Subject: Current transformer for 5000 A busbars already in service

We fit metering to low-voltage switchboards that are already running. The bars can be switched off for an hour but not unbolted, so we need a rectangular split-core current transformer that one fitter can open, put round the bars and close again. He has a screwdriver and two hands. Opening it should take no more than 50 N.

The bars are packs of five copper bars, 100 x 10 mm on edge with 10 mm gaps, so 100 x 90 mm overall. The next phase may be 250 mm away, centre to centre. With everything fixed to it, but without the free cable, the unit must fit a space of 400 x 200 x 55 mm. There is nothing to bolt it to, so please keep it under 3.5 kg with its cable.

It must give 5 A for 5000 A, within 1% at 45 VA and 50 Hz, wherever the pack sits in the window. The output goes to M4 terminal screws 3 m away.

The bars carry 5000 A continuously in a 55 °C room, or 6250 A at 30 °C, and may see a fault of 100 kA for one second. The insulation level is 720 V, with a 10 kV impulse test.

We expect to take 1500 a year. This is a mid-priced product: accuracy and quick fitting sell it, but it competes with other makes. Our own instrument-transformer winding shop will build it. It works in small batches, and we can't pay for hardened production moulds at this volume.

**Design reasoning**

### What the bars ask for

- 45 VA at 5 A is a burden of 45/5² = 1.8 ohm. Lead and hot winding add about 1.2 ohm, so the secondary must induce 5 x 3.0 = 15 V.
- The 100 mm side of the pack must pass the opened joint, and then lie in the window.
- With the pack at one end of the window, the nearest turns do most of the work. That case sets the heat and the accuracy.

### Getting a closed ring round the pack

| Option | At these limits | Verdict |
|---|---|---|
| Flexible air-cored coil | Gives only a small signal; a powered amplifier must supply 9 V at 5 A | Loses |
| Two rigid core halves | A second 0.05 mm gap costs another 16 ampere-turns, and there is a second bare joint to clamp and clean | Loses |
| One cut, spread in plane | For the 90 mm side a 30 mm gap grows by 60, turning the ends by 60/309 = 0.194 rad. Inner and outer strips then differ by 6.5 x 0.194 = 1.26 mm in length. The ends are bonded, so the strips must stretch or the stiff wound limbs bend back | Loses |
| One cut, twisted open | Each strip twists by itself at the closed end | Chosen |

At 28° the inner edges of the two ends stand 102 mm apart sideways. With the 30 mm gap in the rubber, that is √(102² + 30²) = 106 mm corner to corner, for a side of 100. The fitter turns the loop as the pack goes in.

This sets the window's length. At the same twist shorter limbs would open less, so the window is 279 mm long. Its height is 102 mm, for 2 mm of play.

### A core that can twist

The core is a ring wound from 0.27 mm grain-oriented strip, 19.1 x 6.5 mm in section and bonded only at the joint. If all the twist falls on the 66 mm without winding, the shear is G·t·θ/L = 80 000 x 0.27 x 0.489/66 = 160 MPa. I estimate yield near 190 MPa. Bonded solid, the same core would see well over 1000 MPa.

About 118 mm² of the section is steel. Flux density is 15/(4.44 x 50 x 996 x 118 x 10⁻⁶) = 0.57 T, and about 0.75 T beside the screw hole. Saturation is far off.

### One butt joint, held by one screw

The ground ends meet end to end over the whole section. A brass channel, 19 mm high, covers the butt. Its tang is glued to the lower end and runs 10 mm into the rubber. The upper end swings in sideways between the cheeks, which stand 6.75 mm apart for 6.5 mm of steel.

An M4 screw clamps both cheeks on the free end. At 0.6 Nm it pulls about 0.6/(0.2 x 0.004) = 750 N. The 4.5 mm hole in the core sits 0.25 mm above the screw's axis, so the screw bears on the hole's lower side and the butt cannot open.

Screw and channel could close a shorted turn round part of the steel. A fibre washer under the head and a 5.4 mm hole in the front cheek prevent that.

### Four coils that share the current

A single coil for 5 A would need 1.42 mm wire. The taped core edge has a radius of 0.8 mm, a mandrel of only 1.1 wire diameters. All its turns would also carry the same current, so a pack off centre would drive stray flux through the thin core.

Four sections in parallel, each with the full 996 turns, solve both. Those nearest the pack take more current and cancel its stray flux. The wire is 0.71 mm, so the edge is 2.25 diameters. With the pack centred, current density is 5/(4 x 0.396) = 3.2 A/mm². The four turns short of 1000 offset the magnetising current.

Five layers of 0.84 mm, film included, make 4.2 mm. A layer of 200 turns needs 158 mm, and the shortest, inside the corner, has about 167 mm.

### Rubber as case and hinge

Cast silicone insulates, seals and springs back. It is 4.0 mm thick over the wrapped coil on the broad faces, 7.0 on the long limbs and 6.5 on the short ones. The frame comes to 340 x 165 x 38.1 mm without its two pads. One outer corner has a radius of 3 mm instead of 18, which keeps rubber over the leads up to the end face.

The pads are cast on the joint end, one on each side of the gap, and stand out 4 mm. With the pack off centre the next phase's bars can lie against this end. On a plain face they would be 8.3 mm from the screw's tip, where a 10 kV impulse needs 11 mm of air; the pads make it 8.3 + 4 = 12.3 mm.

A groove 3 mm deep across the lower limb takes the tie that holds the cable. On plain rubber the tie would stand 2.8 mm into the window and leave 99.2 mm for the pack's 100 mm side. Under the groove 7.0 - 3 = 4.0 mm of rubber stay over the coil, as on the broad faces.

### Pieces and processes

| Piece | Material | Process | What it asks of the shape |
|---|---|---|---|
| Core | Grain-oriented electrical steel | Wound, annealed, cut once, ground, drilled | Round corners, even build |
| Core tape, wrap | Glass-cloth insulation, with polyimide film on the core | Taped by shuttle | Even thickness, bare joint |
| Windings | Enamelled copper | Shuttle-wound on the ring | Room inside the corners |
| Spacers | Silicone | Die-cut | One sheet thickness |
| Body | Silicone | Vacuum-cast in a split aluminium mould | Rounded edges, a block for the gap |
| Joint sleeve | Brass C260 | Laser-cut, pressed to a channel | Holes clear of the bends |
| Tag | Polycarbonate | Die-cut | Round corners |
| Labels | Polyester film | Die-cut | Round corners |

At 1500 a year, pouring needs only a soft mould; a hardened injection tool is ruled out.

**Bought:** M4 x 12 brass screw, fibre washer, clinch nut, silicone wire for links and leads, two-core 105 °C cable, fork terminals, heat-shrink, and cable ties rated for 115 °C.

### Order of assembly

1. Tape the core, wind both halves and wrap them.
2. Solder on links and leads, then stretch the spacers over.
3. Clinch the nut into the sleeve, glue the tang, press the butt shut and fit the screw.
4. Cast the body.
5. Splice the cable; fit heat-shrink and forks.
6. Add labels, tag and ties, then test.

### Check against the brief

Four needs are still missed: the model below lacks the screw cord, the voltage limiter and the twist stop named under the weak spots, and its cable is rated too low for the insulation level. All four hold up its release.

| Target | Verdict |
|---|---|
| Pack 100 x 90 mm | Met by the sizes: 106 mm to enter, window 102 mm high, with the limb tie 0.2 mm below its face. Twisting without set is to be tested. Beside a phase 250 mm away only 250 - 90 = 160 mm is free, so the way in for the open 340 mm frame has to be worked out before release |
| 400 x 200 x 55 mm | Met: about 358 x 175 x 49 over pads, ties, tag and tied cable |
| Under 3.5 kg | Met: 2.7 kg, or about 3.0 kg if some 0.3 kg of cable is added |
| 50 N to open, one screwdriver | One slotted screw, but its head faces into the window: with the pack centred about 100 mm is left for the screwdriver, so it must be a short one. The strips alone need about 6 N at the free end (24 strips x 74 N·mm / 309 mm); rubber, copper and friction are to be tested, and the fitting timed against the hour's outage |
| 1% at 45 VA | Centred: between -0.1 and +0.4% by calculation. Off centre and beside another phase: to be tested, with little margin expected near the unwound joint |
| 5000 A at 55 °C, 6250 A at 30 °C | Estimated hot spots up to 138 and 167 °C with the pack at one end; insulation is class 180. The rubber under the tied cable may come near 100 °C, close to the cable's 105. To be tested |
| 100 kA for 1 s | 63 A/mm² and some 25 K with the pack centred, about 75 K in the nearest sections with it at one end. That can pass 180 °C for a moment; to be tested |
| 720 V, 10 kV impulse | With the next phase's bars against the joint end, 12.3 mm of air where 11 are needed. At the closed end they can touch the cable, which is rated for only 600 V: it needs a higher rating or a cover. To be tested |
| M4 screws, 3 m away | Met: 4.3 mm fork slots, about 3.65 m of cable |
| Mid-priced, 1500 a year | No hardened mould, but not costed yet; the unit cost must be known before release |

Weak spots, all still open:

- The joint is bare and unwound. It must be kept clean and oiled, and should face away from other conductors, with bare bars at least 11 mm off for a 10 kV impulse. The window's 22 mm corners stop the pack's 100 mm side 22 - √(22² - 21²) = 15 mm short of that end, so 15 + 7.6 = 23 mm of air remain to the screw's head. Outside, the pads keep the next phase's bars 12.3 mm from the screw's tip, wherever the pack sits. They can't keep out a bare conductor narrower than the 48 - 14 = 34 mm between them. The buyer has to say whether one can lie there; if so, the joint needs an insulating cover. Each 0.1 mm of dirt adds about 20 minutes of phase error.
- Nothing stops the twist at 28° but the fitter's care. By the estimate above the strips take a set near 28 x 190/160 = 33°, so a stop must be added at the closed end, where it leaves the pack's way in free.
- Screw and washer come right out and can be dropped. A lost brass screw can start an arc when the power returns, so an insulating cord must tie both to the frame and leave the screw free to turn. Its hold on a screw that is threaded up to the head, and its anchor in the rubber, have to be worked out.
- An open secondary on live bars reaches a lethal voltage, and there is no built-in clamp. The output must be shorted before the load is taken off. A voltage limiter that shorts the output by itself must join the two wires ahead of the forks; its rating and its share of the 1% have to be worked out.

design.py (build123d, millimetres) builds the pieces and their assembly, and ends with product, the parts list, where each made piece names the folder of its shop programs. Its other words: bodies: what moves as one, the first standing still; joins: how the copies of a body hold; joints: a tree, each at 0 in the pose drawn; after: joints that move first; stops: copies that meet at the end of a range; couples: gears, screws, belts and cables; cables: drawn only; order: each copy with the way it comes from, and how far; show: about six seconds of the product at work; stands: false if it is held, hung or bolted down; comes_out: pulls right out; along: threaded on before the wire is fixed; in_place: wound, tied or threaded where it sits; limbs: a latch, tab or flap that bends as part of its piece; yearly: how many are made in a year; spec: the ratings, loads, sizes and flows of such a product; tools: tool points with their payload; harnesses: wires and cables with their ends, holds and runs, cut to length.

FILE: design.py
import math

from build123d import *


# Rubber frame, about its middle: long limbs along y, the joint at +y
LENGTH, HEIGHT, DEPTH = 340, 165, 38.1
WINDOW_L, WINDOW_H, WINDOW_R = 279, 102, 22  # CT window for a pack of 100 x 10 busbars on edge
CORNER_R, LEAD_CORNER_R, EDGE_R = 18, 3, 2
GAP, GAP_R = 30, 1
PAD_T, PAD_W, PAD_PITCH = 4, 14, 48  # on the joint end, beside the gap: they keep the next phase's bars off the screw's tip
END_W, LIMB_H = (LENGTH - WINDOW_L) / 2, (HEIGHT - WINDOW_H) / 2
TWIST = 28  # degrees: the ends stand 106 mm clear, for the bars' 100 mm side

# Core: a wound ring, bonded only at the joint and cut through there once. Its ground faces butt over the whole section
CORE_W, CORE_T = 19.1, 6.5
CORE_Y, CORE_Z = (LENGTH - END_W) / 2, (HEIGHT - LIMB_H) / 2
STRIP_T, CORE_R = 0.27, 20
CUT_Z, AIR_GAP = -3.5, 0.05  # inside the sleeve; the gap is the most that the oiled faces leave when they touch

# Secondary: each half is two sections side by side. All four have the full turns and work in parallel,
# so that they cancel the stray flux of a bar off centre or of the next phase
PRIMARY_A, SECONDARY_A, HZ, VOLTS = 5000, 5, 50, 720  # VOLTS is the insulation level toward the busbar; the secondary gives 9 V
TURNS, SECTIONS = PRIMARY_A // SECONDARY_A - 4, 2  # the turns left off make up for the magnetising current
MAGNET_WIRE, TAPE_T, WINDING_T, WRAP_T = 0.71, 0.8, 4.2, 0.5  # five layers of 0.79 over the enamel, each under 0.05 of polyimide film
THERMAL_CLASS = 180  # IEC 60085 class H for enamel, films and tapes: the sections beside a bar off centre take most of the current
WINDING_R = 1  # corners of the room that the turns fill; the coil's own are rounder
TAPE_END, WINDING_END = 27, 33  # from the middle of each short side
COIL_T = TAPE_T + WINDING_T
ON_WRAP = CORE_T / 2 + COIL_T + WRAP_T
LINK_D, LINK_PITCH, LINK_BOW, LINK_TAPE_Z, WIRE_PLAY = 2.4, 6, 9, 40, 0.1  # stranded links between the halves, bowed where the frame twists

# Spacers
SPACER_T, SPACER_FOOT, SPACER_GRIP, SPACER_PLAY = 3, 8, 0.5, 1.6
SPACER_AT = (-125, 10, 125)  # the middle one stands beside the tails
EYE_T = COIL_T + WRAP_T - SPACER_GRIP
EYE = (CORE_W + 2 * EYE_T, CORE_T + 2 * EYE_T, WINDING_R)  # width, height, corner: it grips the four flats of the five full layers
SPACER = (EYE[0] + 2 * SPACER_T, LIMB_H - 2 * SPACER_PLAY, 10)

# Joint, about the screw's axis
SCREW_Z = 3
SCREW_D, PITCH, SCREW_L, HEAD_D, HEAD_H, SLOT = 4, 0.7, 12, 7, 2.6, 1.2  # ISO 1207 M4 x 12
SCREW_HOLE = 4.5  # in the free end
HOLE_Z = SCREW_Z + (SCREW_HOLE - SCREW_D) / 2  # drawbored: the screw bears on the hole's lower side and holds the butt shut
SLEEVE_H, SLEEVE_DROP, SLEEVE_T, SLEEVE_R, OVERHANG = 19, 8, 1.2, 1, 0.7
CHEEK_PLAY = 0.25  # the first 100 N of the screw spring the cheeks shut
SLEEVE_IN = CORE_T + CHEEK_PLAY
MOUTH_X, WEB_X, CHEEK_Y = -CORE_W / 2 - OVERHANG, CORE_W / 2 + SLEEVE_R, SLEEVE_IN / 2 + SLEEVE_T
TANG_W, TANG_L = 14, 20  # cast into the rubber
NUT_D, NUT_H, NUT_HOLE, NUT_SHANK = 7.9, 2, 5.4, 0.9  # self-clinching M4
WASHER_T = 0.5
UNSCREW = 20 * 360

# Ties, tag and labels
TIE_W, TIE_T, TIE_HEAD, TIE_BOW = 4.8, 1.3, (5.6, 8, 7.9), 1.5
END_TIE_Z, LIMB_TIE_Y = 24, -92
GROOVE_W, GROOVE_D = 6, 3  # takes the limb tie below the window's face, so that a bar can lie there
LIMB_TIE_H = LIMB_H - GROOVE_D
END_HEAD = Pos(18.5, -19.5) * Rot(Z=-35)
TAG_W, TAG_H, TAG_T, TAG_R = 39, 45, 0.8, 5
TAG_HOLE, TAG_PITCH, TAG_DROP = 6, 26, 15
LABEL_W, LABEL_H, LABEL_DROP = 32, 31, 19.5
SERIAL_W, SERIAL_H, SERIAL_RISE = 18, 6, 7.5
LABEL_T, LABEL_R = 0.1, 1.5

# Leads and their heat-shrink at the closed end
CABLE_D, WIRE_D, WIRE_BEND, SHRINK_T = 8.3, 3.2, 18, 0.6
SHRUNK_D = CABLE_D + 2 * SHRINK_T
LEAD_PITCH, LEAD_Y = 15, -(LENGTH + SHRUNK_D) / 2
NOTCHES = [(LEAD_PITCH, WIRE_D), (LINK_PITCH, LINK_D)]  # where leads and links pass the spacers
LEAD_BOW, FOOT_X, SPLICE_X = 4, -4, -5.6
LEAD_T = WIRE_D + 2 * SHRINK_T
LEAD_SLEEVE = [(34, 0, LEAD_PITCH - 0.5, LEAD_T), (28, -0.5, 12, LEAD_T), (21, -2, 9, LEAD_T), (14, -3, 8, 4.6),
               (7, -3.5, 7, 5), (0, FOOT_X, 6, 5.5)]  # way up from its foot, x, pitch of the leads, thickness
WAIST = 14  # degrees at most, by which a sleeve wraps past the crowns of its two wires and draws in between them
SPLICE_TOP, SPLICE_LAP, SHOULDER = 41, 3, 2
SPLICE_PITCH, SPLICE_Z = 6, 22  # butt splices from silicone leads to the cable
GATHER = Vector(-7, LEAD_Y, -3)  # where the two cores are taped together
JACKET_END, DROP = Vector(-9, -177, -23), Vector(-10, -179, -44)
OVAL = 0.2  # the jacket is a little wider across its two cores
SPLICE_SLEEVE = [((FOOT_X, LEAD_Y - 0.5, SPLICE_TOP - SHOULDER), 7, 8),  # centre, pitch of the rounds, thickness
                 *[((SPLICE_X, LEAD_Y, z), SPLICE_PITCH, SHRUNK_D) for z in (26, 8)],  # over the splices
                 (GATHER, 1, SHRUNK_D), ((-7.5, LEAD_Y, -8), 1, SHRUNK_D),  # over the tape
                 ((-8, -176, -14), 2, 5.6), ((-9, -176.5, -19.5), 1.5, 6.2),  # the neck on the bare cores
                 (JACKET_END, OVAL, SHRUNK_D + 0.3), (DROP, OVAL, SHRUNK_D)]  # the shoulder on the jacket

# Free end of the cable
JACKET_SLEEVE_L, TAIL_SLEEVE_L, TAIL_LAP, MARKER_L = 52, 26, 7, 6
FORK_W, FORK_L, FORK_T, FORK_SLOT, FORK_R = 7.2, 11, 0.8, 4.3, 1  # for M4 or No. 8 terminal screws
BARREL_D, BARREL_L, BARREL_AT, COLLAR_D, COLLAR_L = 4.4, 15, 16, 5.4, 4
BARREL = [(COLLAR_D, 0), (COLLAR_D, COLLAR_L), (BARREL_D, COLLAR_L + SHOULDER), (BARREL_D, BARREL_L)]

MIDDLE = Vector(0, 0, TIE_T + CABLE_D + HEIGHT / 2)
TIED = Vector(0, LIMB_TIE_Y, TIE_T + CABLE_D / 2)
ROUND_CORNER = [(-10, -179, 35), (-8, -171, 15), (-4, -151, 5), (0, -112, 5)]
INTO_HANK = [(0, -84, 5.4), (18, -50, 4.5)]
HANK_AT, HANK_START, HANK_STEP = Vector(130, -90, 0), 120, -60
HANK = [(80, 6), (75, 9), (83, 5), (87, 5), (86, 5), (85, 6),  # radius and height at each step
        (74, 13), (63, 23), (79, 16), (116, 7), (102, 24), (105, 12),
        (96, 14), (93, 5), (98, 14), (111, 14), (89, 13), (101, 23),
        (107, 18), (99, 12), (107, 20), (111, 24), (87, 22), (82, 23),
        (83, 16), (75, 20), (94, 23), (107, 33), (82, 30), (58, 31),
        (73, 28), (77, 29), (113, 27), (121, 26)]
TAIL = Plane((89, -176, 38), z_dir=(-35, 32, 17))
MARKER = Plane((37, -114, 70), z_dir=(0, 5, 2))
FORKS = {1: Plane((42, -87, 79.5), x_dir=(3, -1, 3), z_dir=(0, 3, 1)),  # where each wire enters its fork's sleeve
         2: Plane((29, -105, 79.5), x_dir=(8, -1, 4), z_dir=(0, 4, 1))}


def ring(cover=0, radius=0, end=None):
    """The core's ring grown by cover; with an end, only what lies above that height."""
    half = CORE_T / 2 + cover
    with BuildPart() as part:
        with BuildSketch(Plane.YZ):
            RectangleRounded(2 * (CORE_Y + half), 2 * (CORE_Z + half), CORE_R + half)
            RectangleRounded(2 * (CORE_Y - half), 2 * (CORE_Z - half), CORE_R - half, mode=Mode.SUBTRACT)
        extrude(amount=CORE_W / 2 + cover, both=True)
        if end:
            fillet(part.edges().filter_by(Plane.YZ), radius)
            split(bisect_by=Plane.XY.offset(end))
    return part.part


def lead_path(side):
    """A lead's way from a tail of the upper half, along the wrap, out through the square corner and down to the splice sleeve."""
    x, z = side * LEAD_PITCH / 2, CORE_Z + ON_WRAP + WIRE_D / 2 - WIRE_PLAY
    with BuildLine() as path:
        FilletPolyline((x, 0, z), (x, LEAD_Y - LEAD_BOW, z), (x, LEAD_Y, SPLICE_TOP - SPLICE_LAP), radius=WIRE_BEND)
    return path.wire()


def across_leads(way, x):
    """The plane square to the leads, that far up from the lead sleeve's foot."""
    path = lead_path(0)
    at = 1 - way / path.length
    return Plane(path @ at + (x, 0, 0), x_dir=(1, 0, 0), z_dir=-(path % at))


def link_path(side):
    """A link's way from the same tail to the lower half's tail of like polarity: on the upper wrap, bowed across the bare core, on the lower wrap."""
    x, out = side * LINK_PITCH / 2, ON_WRAP + LINK_D / 2 - WIRE_PLAY
    y, z = -CORE_Y - out, CORE_Z + out
    return [FilletPolyline((x, 0, z), (x, y, z), (x, y, LINK_TAPE_Z), radius=CORE_R + out),
            FilletPolyline((x, y, LINK_TAPE_Z), (x, y, TAPE_END), (x + side * LINK_BOW, y, 0), (x, y, -TAPE_END), (x, y, -LINK_TAPE_Z), radius=CORE_R),
            FilletPolyline((x, y, -LINK_TAPE_Z), (x, y, -z), (x, 0, -z), radius=CORE_R + out)]


def lead_room(path):  # square where it is taped down along the limb
    start = Plane(path @ 0, x_dir=(1, 0, 0), z_dir=path % 0)
    with BuildPart() as part:
        with BuildSketch(start):
            Circle(WIRE_D / 2)
        sweep(path=path)
        with BuildSketch(start):
            Rectangle(WIRE_D, WIRE_D)
        extrude(amount=CORE_Y - CORE_R)
    return part.part


def link_room(path):  # square with its tape
    with BuildPart() as part:
        with BuildSketch(Plane(path @ 0, x_dir=(1, 0, 0), z_dir=path % 0)):
            Rectangle(LINK_D, LINK_D)
        sweep(path=path)
    return part.part


BARE = ring()
TAPED = ring(TAPE_T, TAPE_T, TAPE_END)
WOUND = ring(COIL_T, WINDING_R, WINDING_END)
WRAPPED = ring(COIL_T + WRAP_T, WINDING_R + WRAP_T, WINDING_END - WRAP_T) + ring(TAPE_T + WRAP_T, TAPE_T + WRAP_T, TAPE_END)
HALVES = [Rot(), Rot(Y=180)]
LEADS = {side: lead_path(side) for side in (-1, 1)}
LEAD_ROWS = [(across_leads(way, x), pitch, thick) for way, x, pitch, thick in LEAD_SLEEVE]
LINKS = {side: link_path(side) for side in (-1, 1)}
WIRE_ROOMS = [lead_room(path) for path in LEADS.values()] + [link_room(Wire.combine(legs)[0]) for legs in LINKS.values()]
SPACERS = [Pos(0, y, z) * Rot(X=90) for z in (CORE_Z, -CORE_Z) for y in SPACER_AT]
JOINT = Pos(0, CORE_Y, SCREW_Z)
LIMB_TIE = Pos(0, LIMB_TIE_Y, -CORE_Z - GROOVE_D / 2) * Rot(X=90)  # about the section that the groove leaves


def make_core():  # the strips are drawn as one solid
    with BuildPart() as core:
        add(BARE)
        with Locations((0, CORE_Y, CUT_Z)):
            Box(DEPTH, END_W, AIR_GAP, mode=Mode.SUBTRACT)
        with Locations(Pos(0, CORE_Y, HOLE_Z) * Rot(X=90)):
            Cylinder(SCREW_HOLE / 2, END_W, mode=Mode.SUBTRACT)
    return core.part


def make_core_tape():
    with BuildPart() as tape:
        add(TAPED)
        add(BARE, mode=Mode.SUBTRACT)
    return tape.part


def make_winding():
    with BuildPart() as winding:
        add(WOUND)
        add(TAPED, mode=Mode.SUBTRACT)
    return winding.part


def make_wrap():  # closed down onto the core tape at both ends
    with BuildPart() as wrap:
        add(WRAPPED)
        add([WOUND, TAPED], mode=Mode.SUBTRACT)
    return wrap.part


def make_spacer():  # stretched over coil and wires; it keeps them off the mould's floor and walls
    with BuildPart() as spacer:
        with BuildSketch():
            Rectangle(DEPTH / 2, SPACER_FOOT, align=(Align.MAX, Align.CENTER))
            RectangleRounded(*SPACER)
            RectangleRounded(*EYE, mode=Mode.SUBTRACT)
            for pitch, width in NOTCHES:
                with GridLocations(pitch, 2 * (ON_WRAP - WIRE_PLAY), 2, 2):  # on both sides, so that it fits either limb
                    RectangleRounded(width, 2 * width, width / 4, mode=Mode.SUBTRACT)
        extrude(amount=SPACER_T / 2, both=True)
    return spacer.part


def make_joint_sleeve():
    """A channel over the butt, fast to the lower end. The free end swings in at its mouth, and the screw clamps it between the cheeks."""
    with BuildPart() as sleeve:
        for grow, mode in ((SLEEVE_T, Mode.ADD), (0, Mode.SUBTRACT)):
            with BuildSketch(Plane.XY.offset(-SLEEVE_DROP)) as section:
                with Locations((MOUTH_X, 0)):
                    Rectangle(WEB_X - MOUTH_X + grow, SLEEVE_IN + 2 * grow, align=(Align.MIN, Align.CENTER))
                fillet(section.vertices().group_by(Axis.X)[-1], SLEEVE_R + grow)
            extrude(amount=SLEEVE_H, mode=mode)
        with Locations((0, CHEEK_Y, -SLEEVE_DROP)):
            Box(TANG_W, SLEEVE_T, TANG_L, align=(Align.CENTER, Align.MAX, Align.MAX))
        with Locations(Rot(X=90)):
            Hole(NUT_HOLE / 2)
    return sleeve.part


def tie_room():
    """The groove for the limb tie, about the section that it leaves; its floor is rounded at both ends for the tie's bend."""
    with BuildPart() as part:
        with BuildSketch():
            with Locations((0, LIMB_TIE_H / 2)):
                Rectangle(2 * DEPTH, LIMB_H)
            RectangleRounded(DEPTH + EDGE_R / 2, LIMB_TIE_H, 2 * EDGE_R, mode=Mode.SUBTRACT)
        extrude(amount=GROOVE_W / 2, both=True)
    return part.part


def make_body():
    cast_in = [BARE, JOINT * make_joint_sleeve(), *[half * WRAPPED for half in HALVES],
               *[place * make_spacer() for place in SPACERS], *WIRE_ROOMS]
    with BuildPart() as body:
        with BuildSketch(Plane.YZ) as frame:
            Rectangle(LENGTH, HEIGHT)
            fillet([v for v in frame.vertices() if v.X > 0 or v.Y < 0], CORNER_R)
            fillet([v for v in frame.vertices() if v.X < 0 < v.Y], LEAD_CORNER_R)
            RectangleRounded(WINDOW_L, WINDOW_H, WINDOW_R, mode=Mode.SUBTRACT)
        extrude(amount=DEPTH / 2, both=True)
        fillet(body.edges().filter_by(Plane.YZ), EDGE_R)
        with Locations((0, CORE_Y, 0)):
            Box(2 * DEPTH, 2 * END_W, GAP, mode=Mode.SUBTRACT)
        fillet([e for e in body.edges() if math.isclose(abs(e.center().Z), GAP / 2)], GAP_R)
        with BuildSketch(Plane.YZ):
            with Locations((LENGTH / 2, 0)), GridLocations(0, PAD_PITCH, 1, 2):
                RectangleRounded(2 * PAD_T, PAD_W, EDGE_R)
        extrude(amount=DEPTH / 2 - 2 * EDGE_R, both=True)
        add(LIMB_TIE * tie_room(), mode=Mode.SUBTRACT)
        for insert in cast_in:
            add(insert, mode=Mode.SUBTRACT)
    return body.part


def make_clamp_screw():
    with BuildPart() as screw:
        with BuildSketch():
            Circle(HEAD_D / 2)
        extrude(amount=HEAD_H)
        fillet(screw.edges().sort_by(Axis.Z)[-1], HEAD_H / 4)
        with Locations((0, 0, HEAD_H)):
            Box(2 * HEAD_D, SLOT, 2 * SLOT, mode=Mode.SUBTRACT)
        with BuildSketch():
            Circle(SCREW_D / 2)
        extrude(amount=-SCREW_L)
    return screw.part


def make_washer():  # insulates the head, so that screw and sleeve close no turn round the steel
    with BuildPart() as washer:
        with BuildSketch():
            Circle(HEAD_D / 2)
        extrude(amount=WASHER_T)
        Hole(SCREW_D / 2)
    return washer.part


def make_clinch_nut():
    with BuildPart() as nut:
        for diameter, height in ((NUT_D, NUT_H), (NUT_HOLE, -NUT_SHANK)):
            with BuildSketch():
                Circle(diameter / 2)
            extrude(amount=height)
        Hole(SCREW_D / 2)
    return nut.part


def make_tag():
    with BuildPart() as tag:
        with BuildSketch():
            RectangleRounded(TAG_W, TAG_H, TAG_R)
            with Locations((0, TAG_DROP)), GridLocations(TAG_PITCH, 0, 2, 1):
                Circle(TAG_HOLE / 2, mode=Mode.SUBTRACT)
        extrude(amount=TAG_T)
    return tag.part


def label(width, height):
    with BuildPart() as part:
        with BuildSketch():
            RectangleRounded(width, height, LABEL_R)
        extrude(amount=LABEL_T)
    return part.part


def make_rating_label():
    return label(LABEL_W, LABEL_H)


def make_serial_label():
    return label(SERIAL_W, SERIAL_H)


def tie(limb, over, radius, head):  # closed, without its ratchet
    """A tie round a limb's section, bowed between its corners, and over the rounds that lie on its -y side."""
    with BuildPart() as part:
        with Locations(head):
            Box(*TIE_HEAD)
        fillet(part.edges(), TIE_T / 2)
        for grow, mode in ((TIE_T, Mode.ADD), (0, Mode.SUBTRACT)):
            with BuildSketch():
                RectangleRounded(DEPTH + 2 * grow, limb + 2 * grow, EDGE_R + grow)
                with Locations((0, TIE_BOW)):
                    SlotOverall(DEPTH + TIE_BOW + 2 * grow, limb + 2 * grow)
                with Locations(*over):
                    Circle(radius + grow)
                make_hull(mode=Mode.REPLACE)
            extrude(amount=TIE_W / 2, both=True, mode=mode)
    return part.part


def make_end_tie():
    reach, across = END_W / 2 + SHRUNK_D + TAG_T - TIE_T, (TAG_PITCH - TAG_HOLE) / 2
    return tie(END_W, [(-across, -reach), (across, -reach)], TIE_T, END_HEAD)


def make_limb_tie():  # its head lies behind the limb
    return tie(LIMB_TIE_H, [(0, -(LIMB_TIE_H + CABLE_D) / 2)], CABLE_D / 2, Pos(-(DEPTH + TIE_BOW + TIE_HEAD[0]) / 2, -LIMB_TIE_H / 4))


def flat_tube(rows, inset=0):
    """A solid through rows of plane, pitch and thickness: two rounds side by side, drawn in between them."""
    with BuildPart() as part:
        for plane, pitch, thick in rows:
            wrap = 90 + WAIST * min(pitch / thick, 1)
            with BuildSketch(plane):
                with BuildLine():
                    rounds = [CenterArc((side * pitch / 2, 0), thick / 2 - inset, facing - wrap, 2 * wrap) for side, facing in ((1, 0), (-1, 180))]
                    for this, other in (rounds, rounds[::-1]):
                        TangentArc(this @ 1, other @ 0, tangent=this % 1)
                make_face()
        loft()
    return part.part


def blend(upper, lower):
    """Level rows from one row of the splice sleeve to the next, their sizes eased at both ends."""
    rows = []
    for t in (0, 0.25, 0.5, 0.75, 1):
        ease = t * t * (3 - 2 * t)
        rows.append((Plane(Vector(upper[0]) * (1 - t) + Vector(lower[0]) * t), *[a + (b - a) * ease for a, b in zip(upper[1:], lower[1:])]))
    return rows


def make_lead_sleeve():
    with BuildPart() as sleeve:
        add(flat_tube(LEAD_ROWS))
        add(flat_tube(LEAD_ROWS, SHRINK_T), mode=Mode.SUBTRACT)
    return sleeve.part


def make_splice_sleeve():
    lengths = [blend(*pair) for pair in zip(SPLICE_SLEEVE, SPLICE_SLEEVE[1:])]
    with BuildPart() as sleeve:
        add([flat_tube(rows) for rows in lengths])
        extrude(sleeve.faces().sort_by(Axis.Z)[-1], amount=SHOULDER)
        fillet(sleeve.edges().group_by(Axis.Z)[-1], 2 * SHRINK_T)
        add([flat_tube(rows, SHRINK_T) for rows in lengths], mode=Mode.SUBTRACT)
        add(flat_tube(LEAD_ROWS), mode=Mode.SUBTRACT)
    return sleeve.part


def shrunk(steps):
    """A round heat-shrink sleeve along z over steps of bore and height."""
    with BuildPart() as part:
        with BuildSketch(Plane.XZ):
            Polygon(*[(d / 2 + SHRINK_T, z) for d, z in steps], *[(d / 2, z) for d, z in steps[::-1]], align=None)
        revolve(axis=Axis.Z)
    return part.part


def make_jacket_sleeve():
    return shrunk([(CABLE_D, 0), (CABLE_D, JACKET_SLEEVE_L - SHOULDER), *[(2 * (WIRE_D + SHRINK_T), JACKET_SLEEVE_L - z) for z in (SHOULDER / 2, 0)]])


def make_tail_sleeve():
    return shrunk([(2 * WIRE_D, 0), (2 * WIRE_D, TAIL_SLEEVE_L)])


def make_fork_sleeve():
    return shrunk([(WIRE_D, 0), (WIRE_D, BARREL_AT - SHOULDER), *[(d, BARREL_AT + z) for d, z in BARREL]])


def make_fork():  # barrel and insulation in one, and not yet crimped
    with BuildPart() as fork:
        with BuildSketch(Plane.XZ):
            Polygon(*[(d / 2, z) for d, z in BARREL], (WIRE_D / 2, BARREL_L), (WIRE_D / 2, 0), align=None)
        revolve(axis=Axis.Z)
        with BuildSketch(Plane.XZ.shift_origin((0, 0, BARREL_L))):
            Rectangle(BARREL_D - FORK_T, BARREL_D)
            with Locations((0, FORK_R + FORK_L)):
                RectangleRounded(FORK_W, FORK_L, FORK_R, align=(Align.CENTER, Align.MAX))
                SlotOverall(2 * FORK_W, FORK_SLOT, rotation=90, mode=Mode.SUBTRACT)
        extrude(amount=FORK_T / 2, both=True)
    return fork.part


FRAME = Pos(MIDDLE)
SCREW = FRAME * JOINT
FRONT = SCREW * Pos(Y=-CHEEK_Y) * Rot(X=90)
TAG = FRAME * Pos(0, LEAD_Y - SHRUNK_D / 2, END_TIE_Z) * Rot(X=90)

if __name__ == "__main__":
    assembly = Compound(children=[
        FRAME * make_body(),  # Body-1
        FRAME * make_core(),  # Core-1
        *[FRAME * half * make_core_tape() for half in HALVES],  # Core tape
        *[FRAME * half * make_winding() for half in HALVES],  # Winding
        *[FRAME * half * make_wrap() for half in HALVES],  # Wrap
        *[FRAME * place * make_spacer() for place in SPACERS],  # Spacer
        SCREW * make_joint_sleeve(),  # Joint sleeve-1
        SCREW * Pos(Y=CHEEK_Y) * Rot(X=-90) * make_clinch_nut(),  # Clinch nut-1
        FRONT * make_washer(),  # Washer-1
        FRONT * Pos(Z=WASHER_T) * make_clamp_screw(),  # Clamp screw-1
        FRONT * Pos(Y=SERIAL_RISE) * make_serial_label(),  # Serial label-1
        FRAME * make_lead_sleeve(),  # Lead sleeve-1
        FRAME * make_splice_sleeve(),  # Splice sleeve-1
        TAG * Pos(Y=-TAG_DROP) * make_tag(),  # Tag-1
        TAG * Pos(0, -LABEL_DROP, TAG_T) * make_rating_label(),  # Rating label-1
        FRAME * Pos(0, -CORE_Y, END_TIE_Z) * make_end_tie(),  # End tie-1
        FRAME * LIMB_TIE * make_limb_tie(),  # Limb tie-1
        TAIL.location * make_jacket_sleeve(),  # Jacket sleeve-1
        TAIL.offset(JACKET_SLEEVE_L - TAIL_LAP).location * make_tail_sleeve(),  # Tail sleeve-1
        *[place.location * make_fork_sleeve() for place in FORKS.values()],  # Fork sleeve
        *[place.offset(BARREL_AT).location * make_fork() for place in FORKS.values()],  # Fork
    ])


def xyz(point):
    return [round(v, 2) for v in point]


def led(path, step):
    """Points along a path, at which the fitter leads a wire."""
    count = round(path.length / step)
    return [xyz(path @ (k / count)) for k in range(1, count)]


def lead_points(side):
    """A lead's points as far as the lead sleeve's mouth, and on through its rows."""
    inside = [xyz(MIDDLE + plane.origin + (side * pitch / 2, 0, 0)) for plane, pitch, _ in LEAD_ROWS]
    return [point for point in led(FRAME * LEADS[side], 3) if point[2] > inside[0][2] + 1] + inside


def on_axis(plane, z, way="along", sign=1):
    return {"at": xyz(plane.offset(z).origin), way: xyz(plane.z_dir * sign)}


DOWN = Plane(MIDDLE + JACKET_END, z_dir=DROP - JACKET_END)
CORNER_PATH = Spline(MIDDLE + DROP, *ROUND_CORNER, TIED)
HANK_PATH = Spline(TIED, *INTO_HANK, *[HANK_AT + Vector(r, 0, z).rotate(Axis.Z, HANK_START + k * HANK_STEP) for k, (r, z) in enumerate(HANK)],
                   TAIL.offset(-CABLE_D).origin, TAIL.origin)
POLES = [(1, -1, "black"), (2, 1, "white")]  # X1 and X2
UPPER_HALF = {"box": [[-DEPTH, -LENGTH, CUT_Z], [DEPTH, LENGTH, HEIGHT]], "at": [0, -CORE_Y, CUT_Z], "axis": [0, 0, 1],
              "range": [0, TWIST], "after": {"unscrew": UNSCREW}}
SILICONE = {"material": "silicone", "finish": "#b5432a rubber"}
INSULATION = {"material": "insulation winding", "finish": "#e0c860 plastic"}
SHRINK = {"material": "polyolefin", "finish": "#f8d818 plastic", "flexible": True}
NYLON = {"material": "pa66", "finish": "natural white nylon", "grams": 1.5, "flexible": True}

product = {
    "name": "Flexible split-core current transformer 5000:5 A",
    "yearly": 1500,
    "pieces": {
        "Body": {"folder": "body", **SILICONE},
        "Core": {"folder": "core", "material": "grain-oriented electrical steel", "finish": "#7c6838 paint"},  # lacquer on the ends only
        "Core tape": {"folder": "core_tape", **INSULATION},  # glass cloth under polyimide film
        "Winding": {"folder": "winding", "material": "copper winding", "finish": "copper"},
        "Wrap": {"folder": "wrap", **INSULATION},  # glass cloth with a silicone adhesive
        "Spacer": {"folder": "spacer", **SILICONE},
        "Joint sleeve": {"folder": "joint_sleeve", "material": "brass C260", "finish": "brass"},
        "Tag": {"folder": "tag", "material": "PC", "finish": "clear"},
        "Rating label": {"folder": "rating_label", "material": "polyester film", "finish": "white plastic"},
        "Serial label": {"folder": "serial_label", "material": "polyester film", "finish": "white plastic"},
        "Clinch nut": {"bought": "CLINCH M4"},
        "Clamp screw": {"bought": "slotted cheese head screw ISO 1207 M4x12, brass, with nylon locking patch", "material": "brass", "finish": "brass", "grams": 2,
                        "threads": [{"male": True, "d": SCREW_D, "pitch": PITCH, "from": [0, 0, 0], "to": [0, 0, -SCREW_L]}]},
        "Washer": {"bought": "retaining washer M4, 7 x 0.5, vulcanised fibre", "material": "vulcanised fibre", "finish": "#5a3020 plastic", "grams": 0.02},
        "Lead sleeve": {"bought": "adhesive heat-shrink tube 16, 4:1, yellow", "grams": 0.8, **SHRINK},
        "Splice sleeve": {"bought": "adhesive heat-shrink tube 16, 4:1, yellow", "grams": 2, **SHRINK},
        "Jacket sleeve": {"bought": "adhesive heat-shrink tube 12.7, yellow", "grams": 1, **SHRINK},
        "Tail sleeve": {"bought": "adhesive heat-shrink tube 9.5, yellow", "grams": 0.4, **SHRINK},
        "Fork sleeve": {"bought": "adhesive heat-shrink tube 6.4, yellow", "grams": 0.3, **SHRINK},
        "Fork": {"bought": "crimp fork terminal M4, 1.5 mm2", "material": "copper, tinned", "finish": "tin", "grams": 1.6},
        "End tie": {"bought": "cable tie 4.8 x 250, heat-stabilised nylon 115 C, 220 N", **NYLON},
        "Limb tie": {"bought": "cable tie 4.8 x 200, heat-stabilised nylon 115 C, 220 N", **NYLON},
    },
    "bodies": {"frame": ["Body-1"], "screw": ["Clamp screw-1", "Washer-1"]},
    "joins": [
        ["Clinch nut-1", "Joint sleeve-1", "press"],  # clinched from outside on a blade anvil; the screw pulls it onto its shoulder
        ["Joint sleeve-1", "Core-1", "glue"],  # epoxy under the tang, cured with the butt pressed shut and the screw drawn down in its hole
        # The core tape lies dry on the steel, so that the strips slide in it. Of the wire only the ends are stuck down
        *[[f"Winding-{k}", f"Core tape-{k}", "glue"] for k in (1, 2)],
        *[[f"Wrap-{k}", f"Winding-{k}", "glue"] for k in (1, 2)],
        *[[f"Spacer-{k}", "Wrap-1" if k <= 3 else "Wrap-2", "press"] for k in (1, 2, 4, 5, 6)],
        ["Body-1", "Core-1", "overmould"], ["Body-1", "Joint sleeve-1", "overmould"], ["Body-1", "Wrap-2", "overmould"],  # and over all else that is cast in
        ["Serial label-1", "Joint sleeve-1", "glue"], ["Rating label-1", "Tag-1", "glue"],
        *[["End tie-1", copy, "tie"] for copy in ("Body-1", "Splice sleeve-1", "Tag-1")], ["Limb tie-1", "Body-1", "tie"],
        ["Splice sleeve-1", "Lead sleeve-1", "glue"], ["Jacket sleeve-1", "Tail sleeve-1", "glue"],  # their hot-melt lining
        *[[f"Fork sleeve-{k}", f"Fork-{k}", "glue"] for k in FORKS],
    ],
    "joints": [{"name": "unscrew", "type": "screw", "on": "frame", "moves": "screw", "at": xyz(SCREW.position), "axis": [0, -1, 0],
                "pitch": PITCH, "range": [0, UNSCREW], "comes_out": True}],
    "stops": [{"joint": "unscrew", "at": 0, "between": ["Washer-1", "Joint sleeve-1"]}],
    "limbs": [
        {"name": "twist", "of": "Core-1", **UPPER_HALF,
         "with": ["Core tape-1", "Winding-1", "Wrap-1", "Spacer-1", "Spacer-2", "Lead sleeve-1", "Splice sleeve-1", "End tie-1", "Tag-1", "Rating label-1"]},
        {"name": "twist rubber", "of": "Body-1", **UPPER_HALF, "with": ["Spacer-3"]},
    ],
    "couples": [
        {"follows": "twist", "drive": "twist rubber", "ratio": 1, "between": ["Wrap-1", "Spacer-3"]}],
    "harnesses": [
        {"name": "Links", "after": "Wrap-2",  # the halves in parallel: each has two tails, and each upper tail takes a link and a lead
         "ends": {f"{end}{k}": {"on": copy, "by": "solder", "at": xyz(MIDDLE + at), "out": [0, -1, 0]} for k, side, _ in POLES
                  for end, copy, at in (("upper", "Winding-1", LINKS[side][0] @ 0), ("lower", "Winding-2", LINKS[side][2] @ 1))},
         "holds": {f"{hold}{k}": {"by": "tape", "on": copy, "at": xyz(MIDDLE + LINKS[side][1] @ at), "along": [0, 0, -1]}
                   for k, side, _ in POLES for hold, copy, at in (("above", "Wrap-1", 0), ("below", "Wrap-2", 1))},
         "runs": [run for k, side, _ in POLES for run in (
             {"via": [f"upper{k}", 0, *led(FRAME * LINKS[side][0], 4), f"above{k}"], "dressed": True},
             [f"above{k}", 82.5, *led(FRAME * LINKS[side][1], 4), f"below{k}"],
             {"via": [f"below{k}", 0, *led(FRAME * LINKS[side][2], 4), f"lower{k}"], "dressed": True})],
         "wires": [[f"X{k}", f"upper{k}.1", f"lower{k}.1", f"0.75 mm2 silicone {colour}", SECONDARY_A / 2] for k, _, colour in POLES]},
        {"name": "Output", "after": "Wrap-2",
         "ends": {**{f"coil{k}": {"on": "Winding-1", "by": "solder", "at": xyz(MIDDLE + LEADS[side] @ 0), "out": xyz(LEADS[side] % 0)}
                     for k, side, _ in POLES},
                  **{f"splice{k}": {"on": "Splice sleeve-1", "by": "splice", "at": xyz(MIDDLE + (SPLICE_X + side * SPLICE_PITCH / 2, LEAD_Y, SPLICE_Z)), "along": [0, 0, -1]}
                     for k, side, _ in POLES},
                  "near": {"on": "Splice sleeve-1", "by": "strip", "at": xyz(MIDDLE + GATHER), "along": xyz((JACKET_END - GATHER).normalized())},
                  "far": {"by": "strip", **on_axis(TAIL, JACKET_SLEEVE_L - TAIL_LAP)},
                  **{f"fork{k}": {"on": f"Fork-{k}", "drawn": f"Fork-{k}", "by": "fork M4", **on_axis(FORKS[k], BARREL_AT, "out", -1)} for k in FORKS}},
         "holds": {"drop": {"by": "Splice sleeve-1", **on_axis(DOWN, 18)},
                   "tie": {"by": "Limb tie-1", "at": xyz(TIED), "along": [0, 1, 0]},
                   "jacket": {"by": "Jacket sleeve-1", **on_axis(TAIL, 1)},
                   "tail": {"by": "Tail sleeve-1", **on_axis(TAIL, 65)},
                   "marker1": on_axis(MARKER, 0), "marker2": on_axis(MARKER, MARKER_L),
                   **{f"sleeve{k}": {"by": f"Fork sleeve-{k}", **on_axis(FORKS[k], 1)} for k in FORKS}},
         "runs": [*[{"via": [f"coil{k}", 0, *lead_points(side), f"splice{k}"], "dressed": True} for k, side, _ in POLES],
                  ["splice1", 25.1, "near"], ["splice2", 25.5, "near"],
                  ["near", 38.2, "drop", 117, *led(CORNER_PATH, 15), "tie"],
                  {"via": ["tie", 0, *led(HANK_PATH, 12), "jacket"], "dressed": True},
                  ["jacket", 44, "far", 20, "tail", 25, "marker1"],
                  {"via": ["marker1", MARKER_L, "marker2"], "cover": "white shrink"},  # marks X1
                  ["marker2", 24, "sleeve1", 15, "fork1"], ["tail", 42, "sleeve2", 15, "fork2"]],
         "wires": [[f"X{k}", start, end, f"1.5 mm2 {kind} {colour}", SECONDARY_A] for k, _, colour in POLES for start, end, kind in (
             (f"coil{k}.1", f"splice{k}.1", "silicone"), (f"splice{k}.1", f"near.{k}", "600 V"), (f"far.{k}", f"fork{k}.1", "600 V"))],
         "cables": [{"kind": "2x1.5 yellow cable 600 V 105 C", "d": CABLE_D, "from": "near", "to": "far",
                     "cores": [[f"X{k}", str(k), str(k), colour, SECONDARY_A] for k, _, colour in POLES]}]},
    ],
    "order": [
        {"put": ["Core-1"]},
        {"put": ["Core tape-1", "Core tape-2"], "in_place": "wound"},
        {"put": ["Winding-1", "Winding-2"], "in_place": "wound"},
        {"put": ["Wrap-1", "Wrap-2"], "in_place": "wound"},
        {"put": [f"Spacer-{k}" for k in range(1, 7)], "in_place": "threaded"},  # over the cut ends
        {"group": "clamp", "steps": [{"put": ["Joint sleeve-1"]}, {"put": ["Clinch nut-1"], "from": [0, 1, 0], "travel": 10}]},
        {"put": ["@clamp"], "from": [1, 0, 0], "travel": 30},
        {"group": "screw", "steps": [{"put": ["Clamp screw-1"]}, {"put": ["Washer-1"], "from": [0, 1, 0], "travel": 20}]},
        {"put": ["@screw"], "from": [0, -1, 0], "travel": 20},
        {"put": ["Body-1"], "in_place": "poured"},
        {"put": ["Serial label-1"], "from": [0, -1, 0], "travel": 20},
        *[{"put": [f"{name} sleeve-1"], "in_place": "threaded"} for name in ("Lead", "Splice", "Tail", "Jacket")],
        *[{"put": [f"Fork-{k}"], "from": xyz(FORKS[k].z_dir), "travel": 20} for k in FORKS],
        {"put": ["Fork sleeve-1", "Fork sleeve-2"], "in_place": "threaded"},
        {"put": ["Tag-1"], "from": [0, -1, 0], "travel": 20},
        {"put": ["End tie-1", "Limb tie-1"], "in_place": "tied"},
        {"put": ["Rating label-1"], "from": [0, -1, 0], "travel": 20},
    ],
    "show": [
        {"move": {"unscrew": UNSCREW}, "seconds": 1.5},
        {"move": {"twist rubber": TWIST}, "seconds": 1.5},
        {"move": {"twist rubber": 0}, "seconds": 1.5},
        {"move": {"unscrew": 0}, "seconds": 1.5},
    ],
    "stands": False,  # it is opened in the hands, and hangs on the busbar
    "spec": {"volts": VOLTS, "amps": PRIMARY_A, "secondary_amps": SECONDARY_A, "burden_va": 45, "hz": HZ, "ka": 100, "bil_kv": 10,  # ka
             "watts_lost": 24, "cooling": "AN", "thermal_class": THERMAL_CLASS, "grams": 2700,
             "mates": [["Body-1", "CT window 100", xyz(MIDDLE + (DEPTH / 2, 0, 0)), [1, 0, 0]], *[[f"Fork-{k}", "M4 terminal screw"] for k in FORKS]],
             "swap": {"pull": [0, -1, 0], "grip": "Body-1", "release": "unscrew", "live": False, "tools": True}},
}
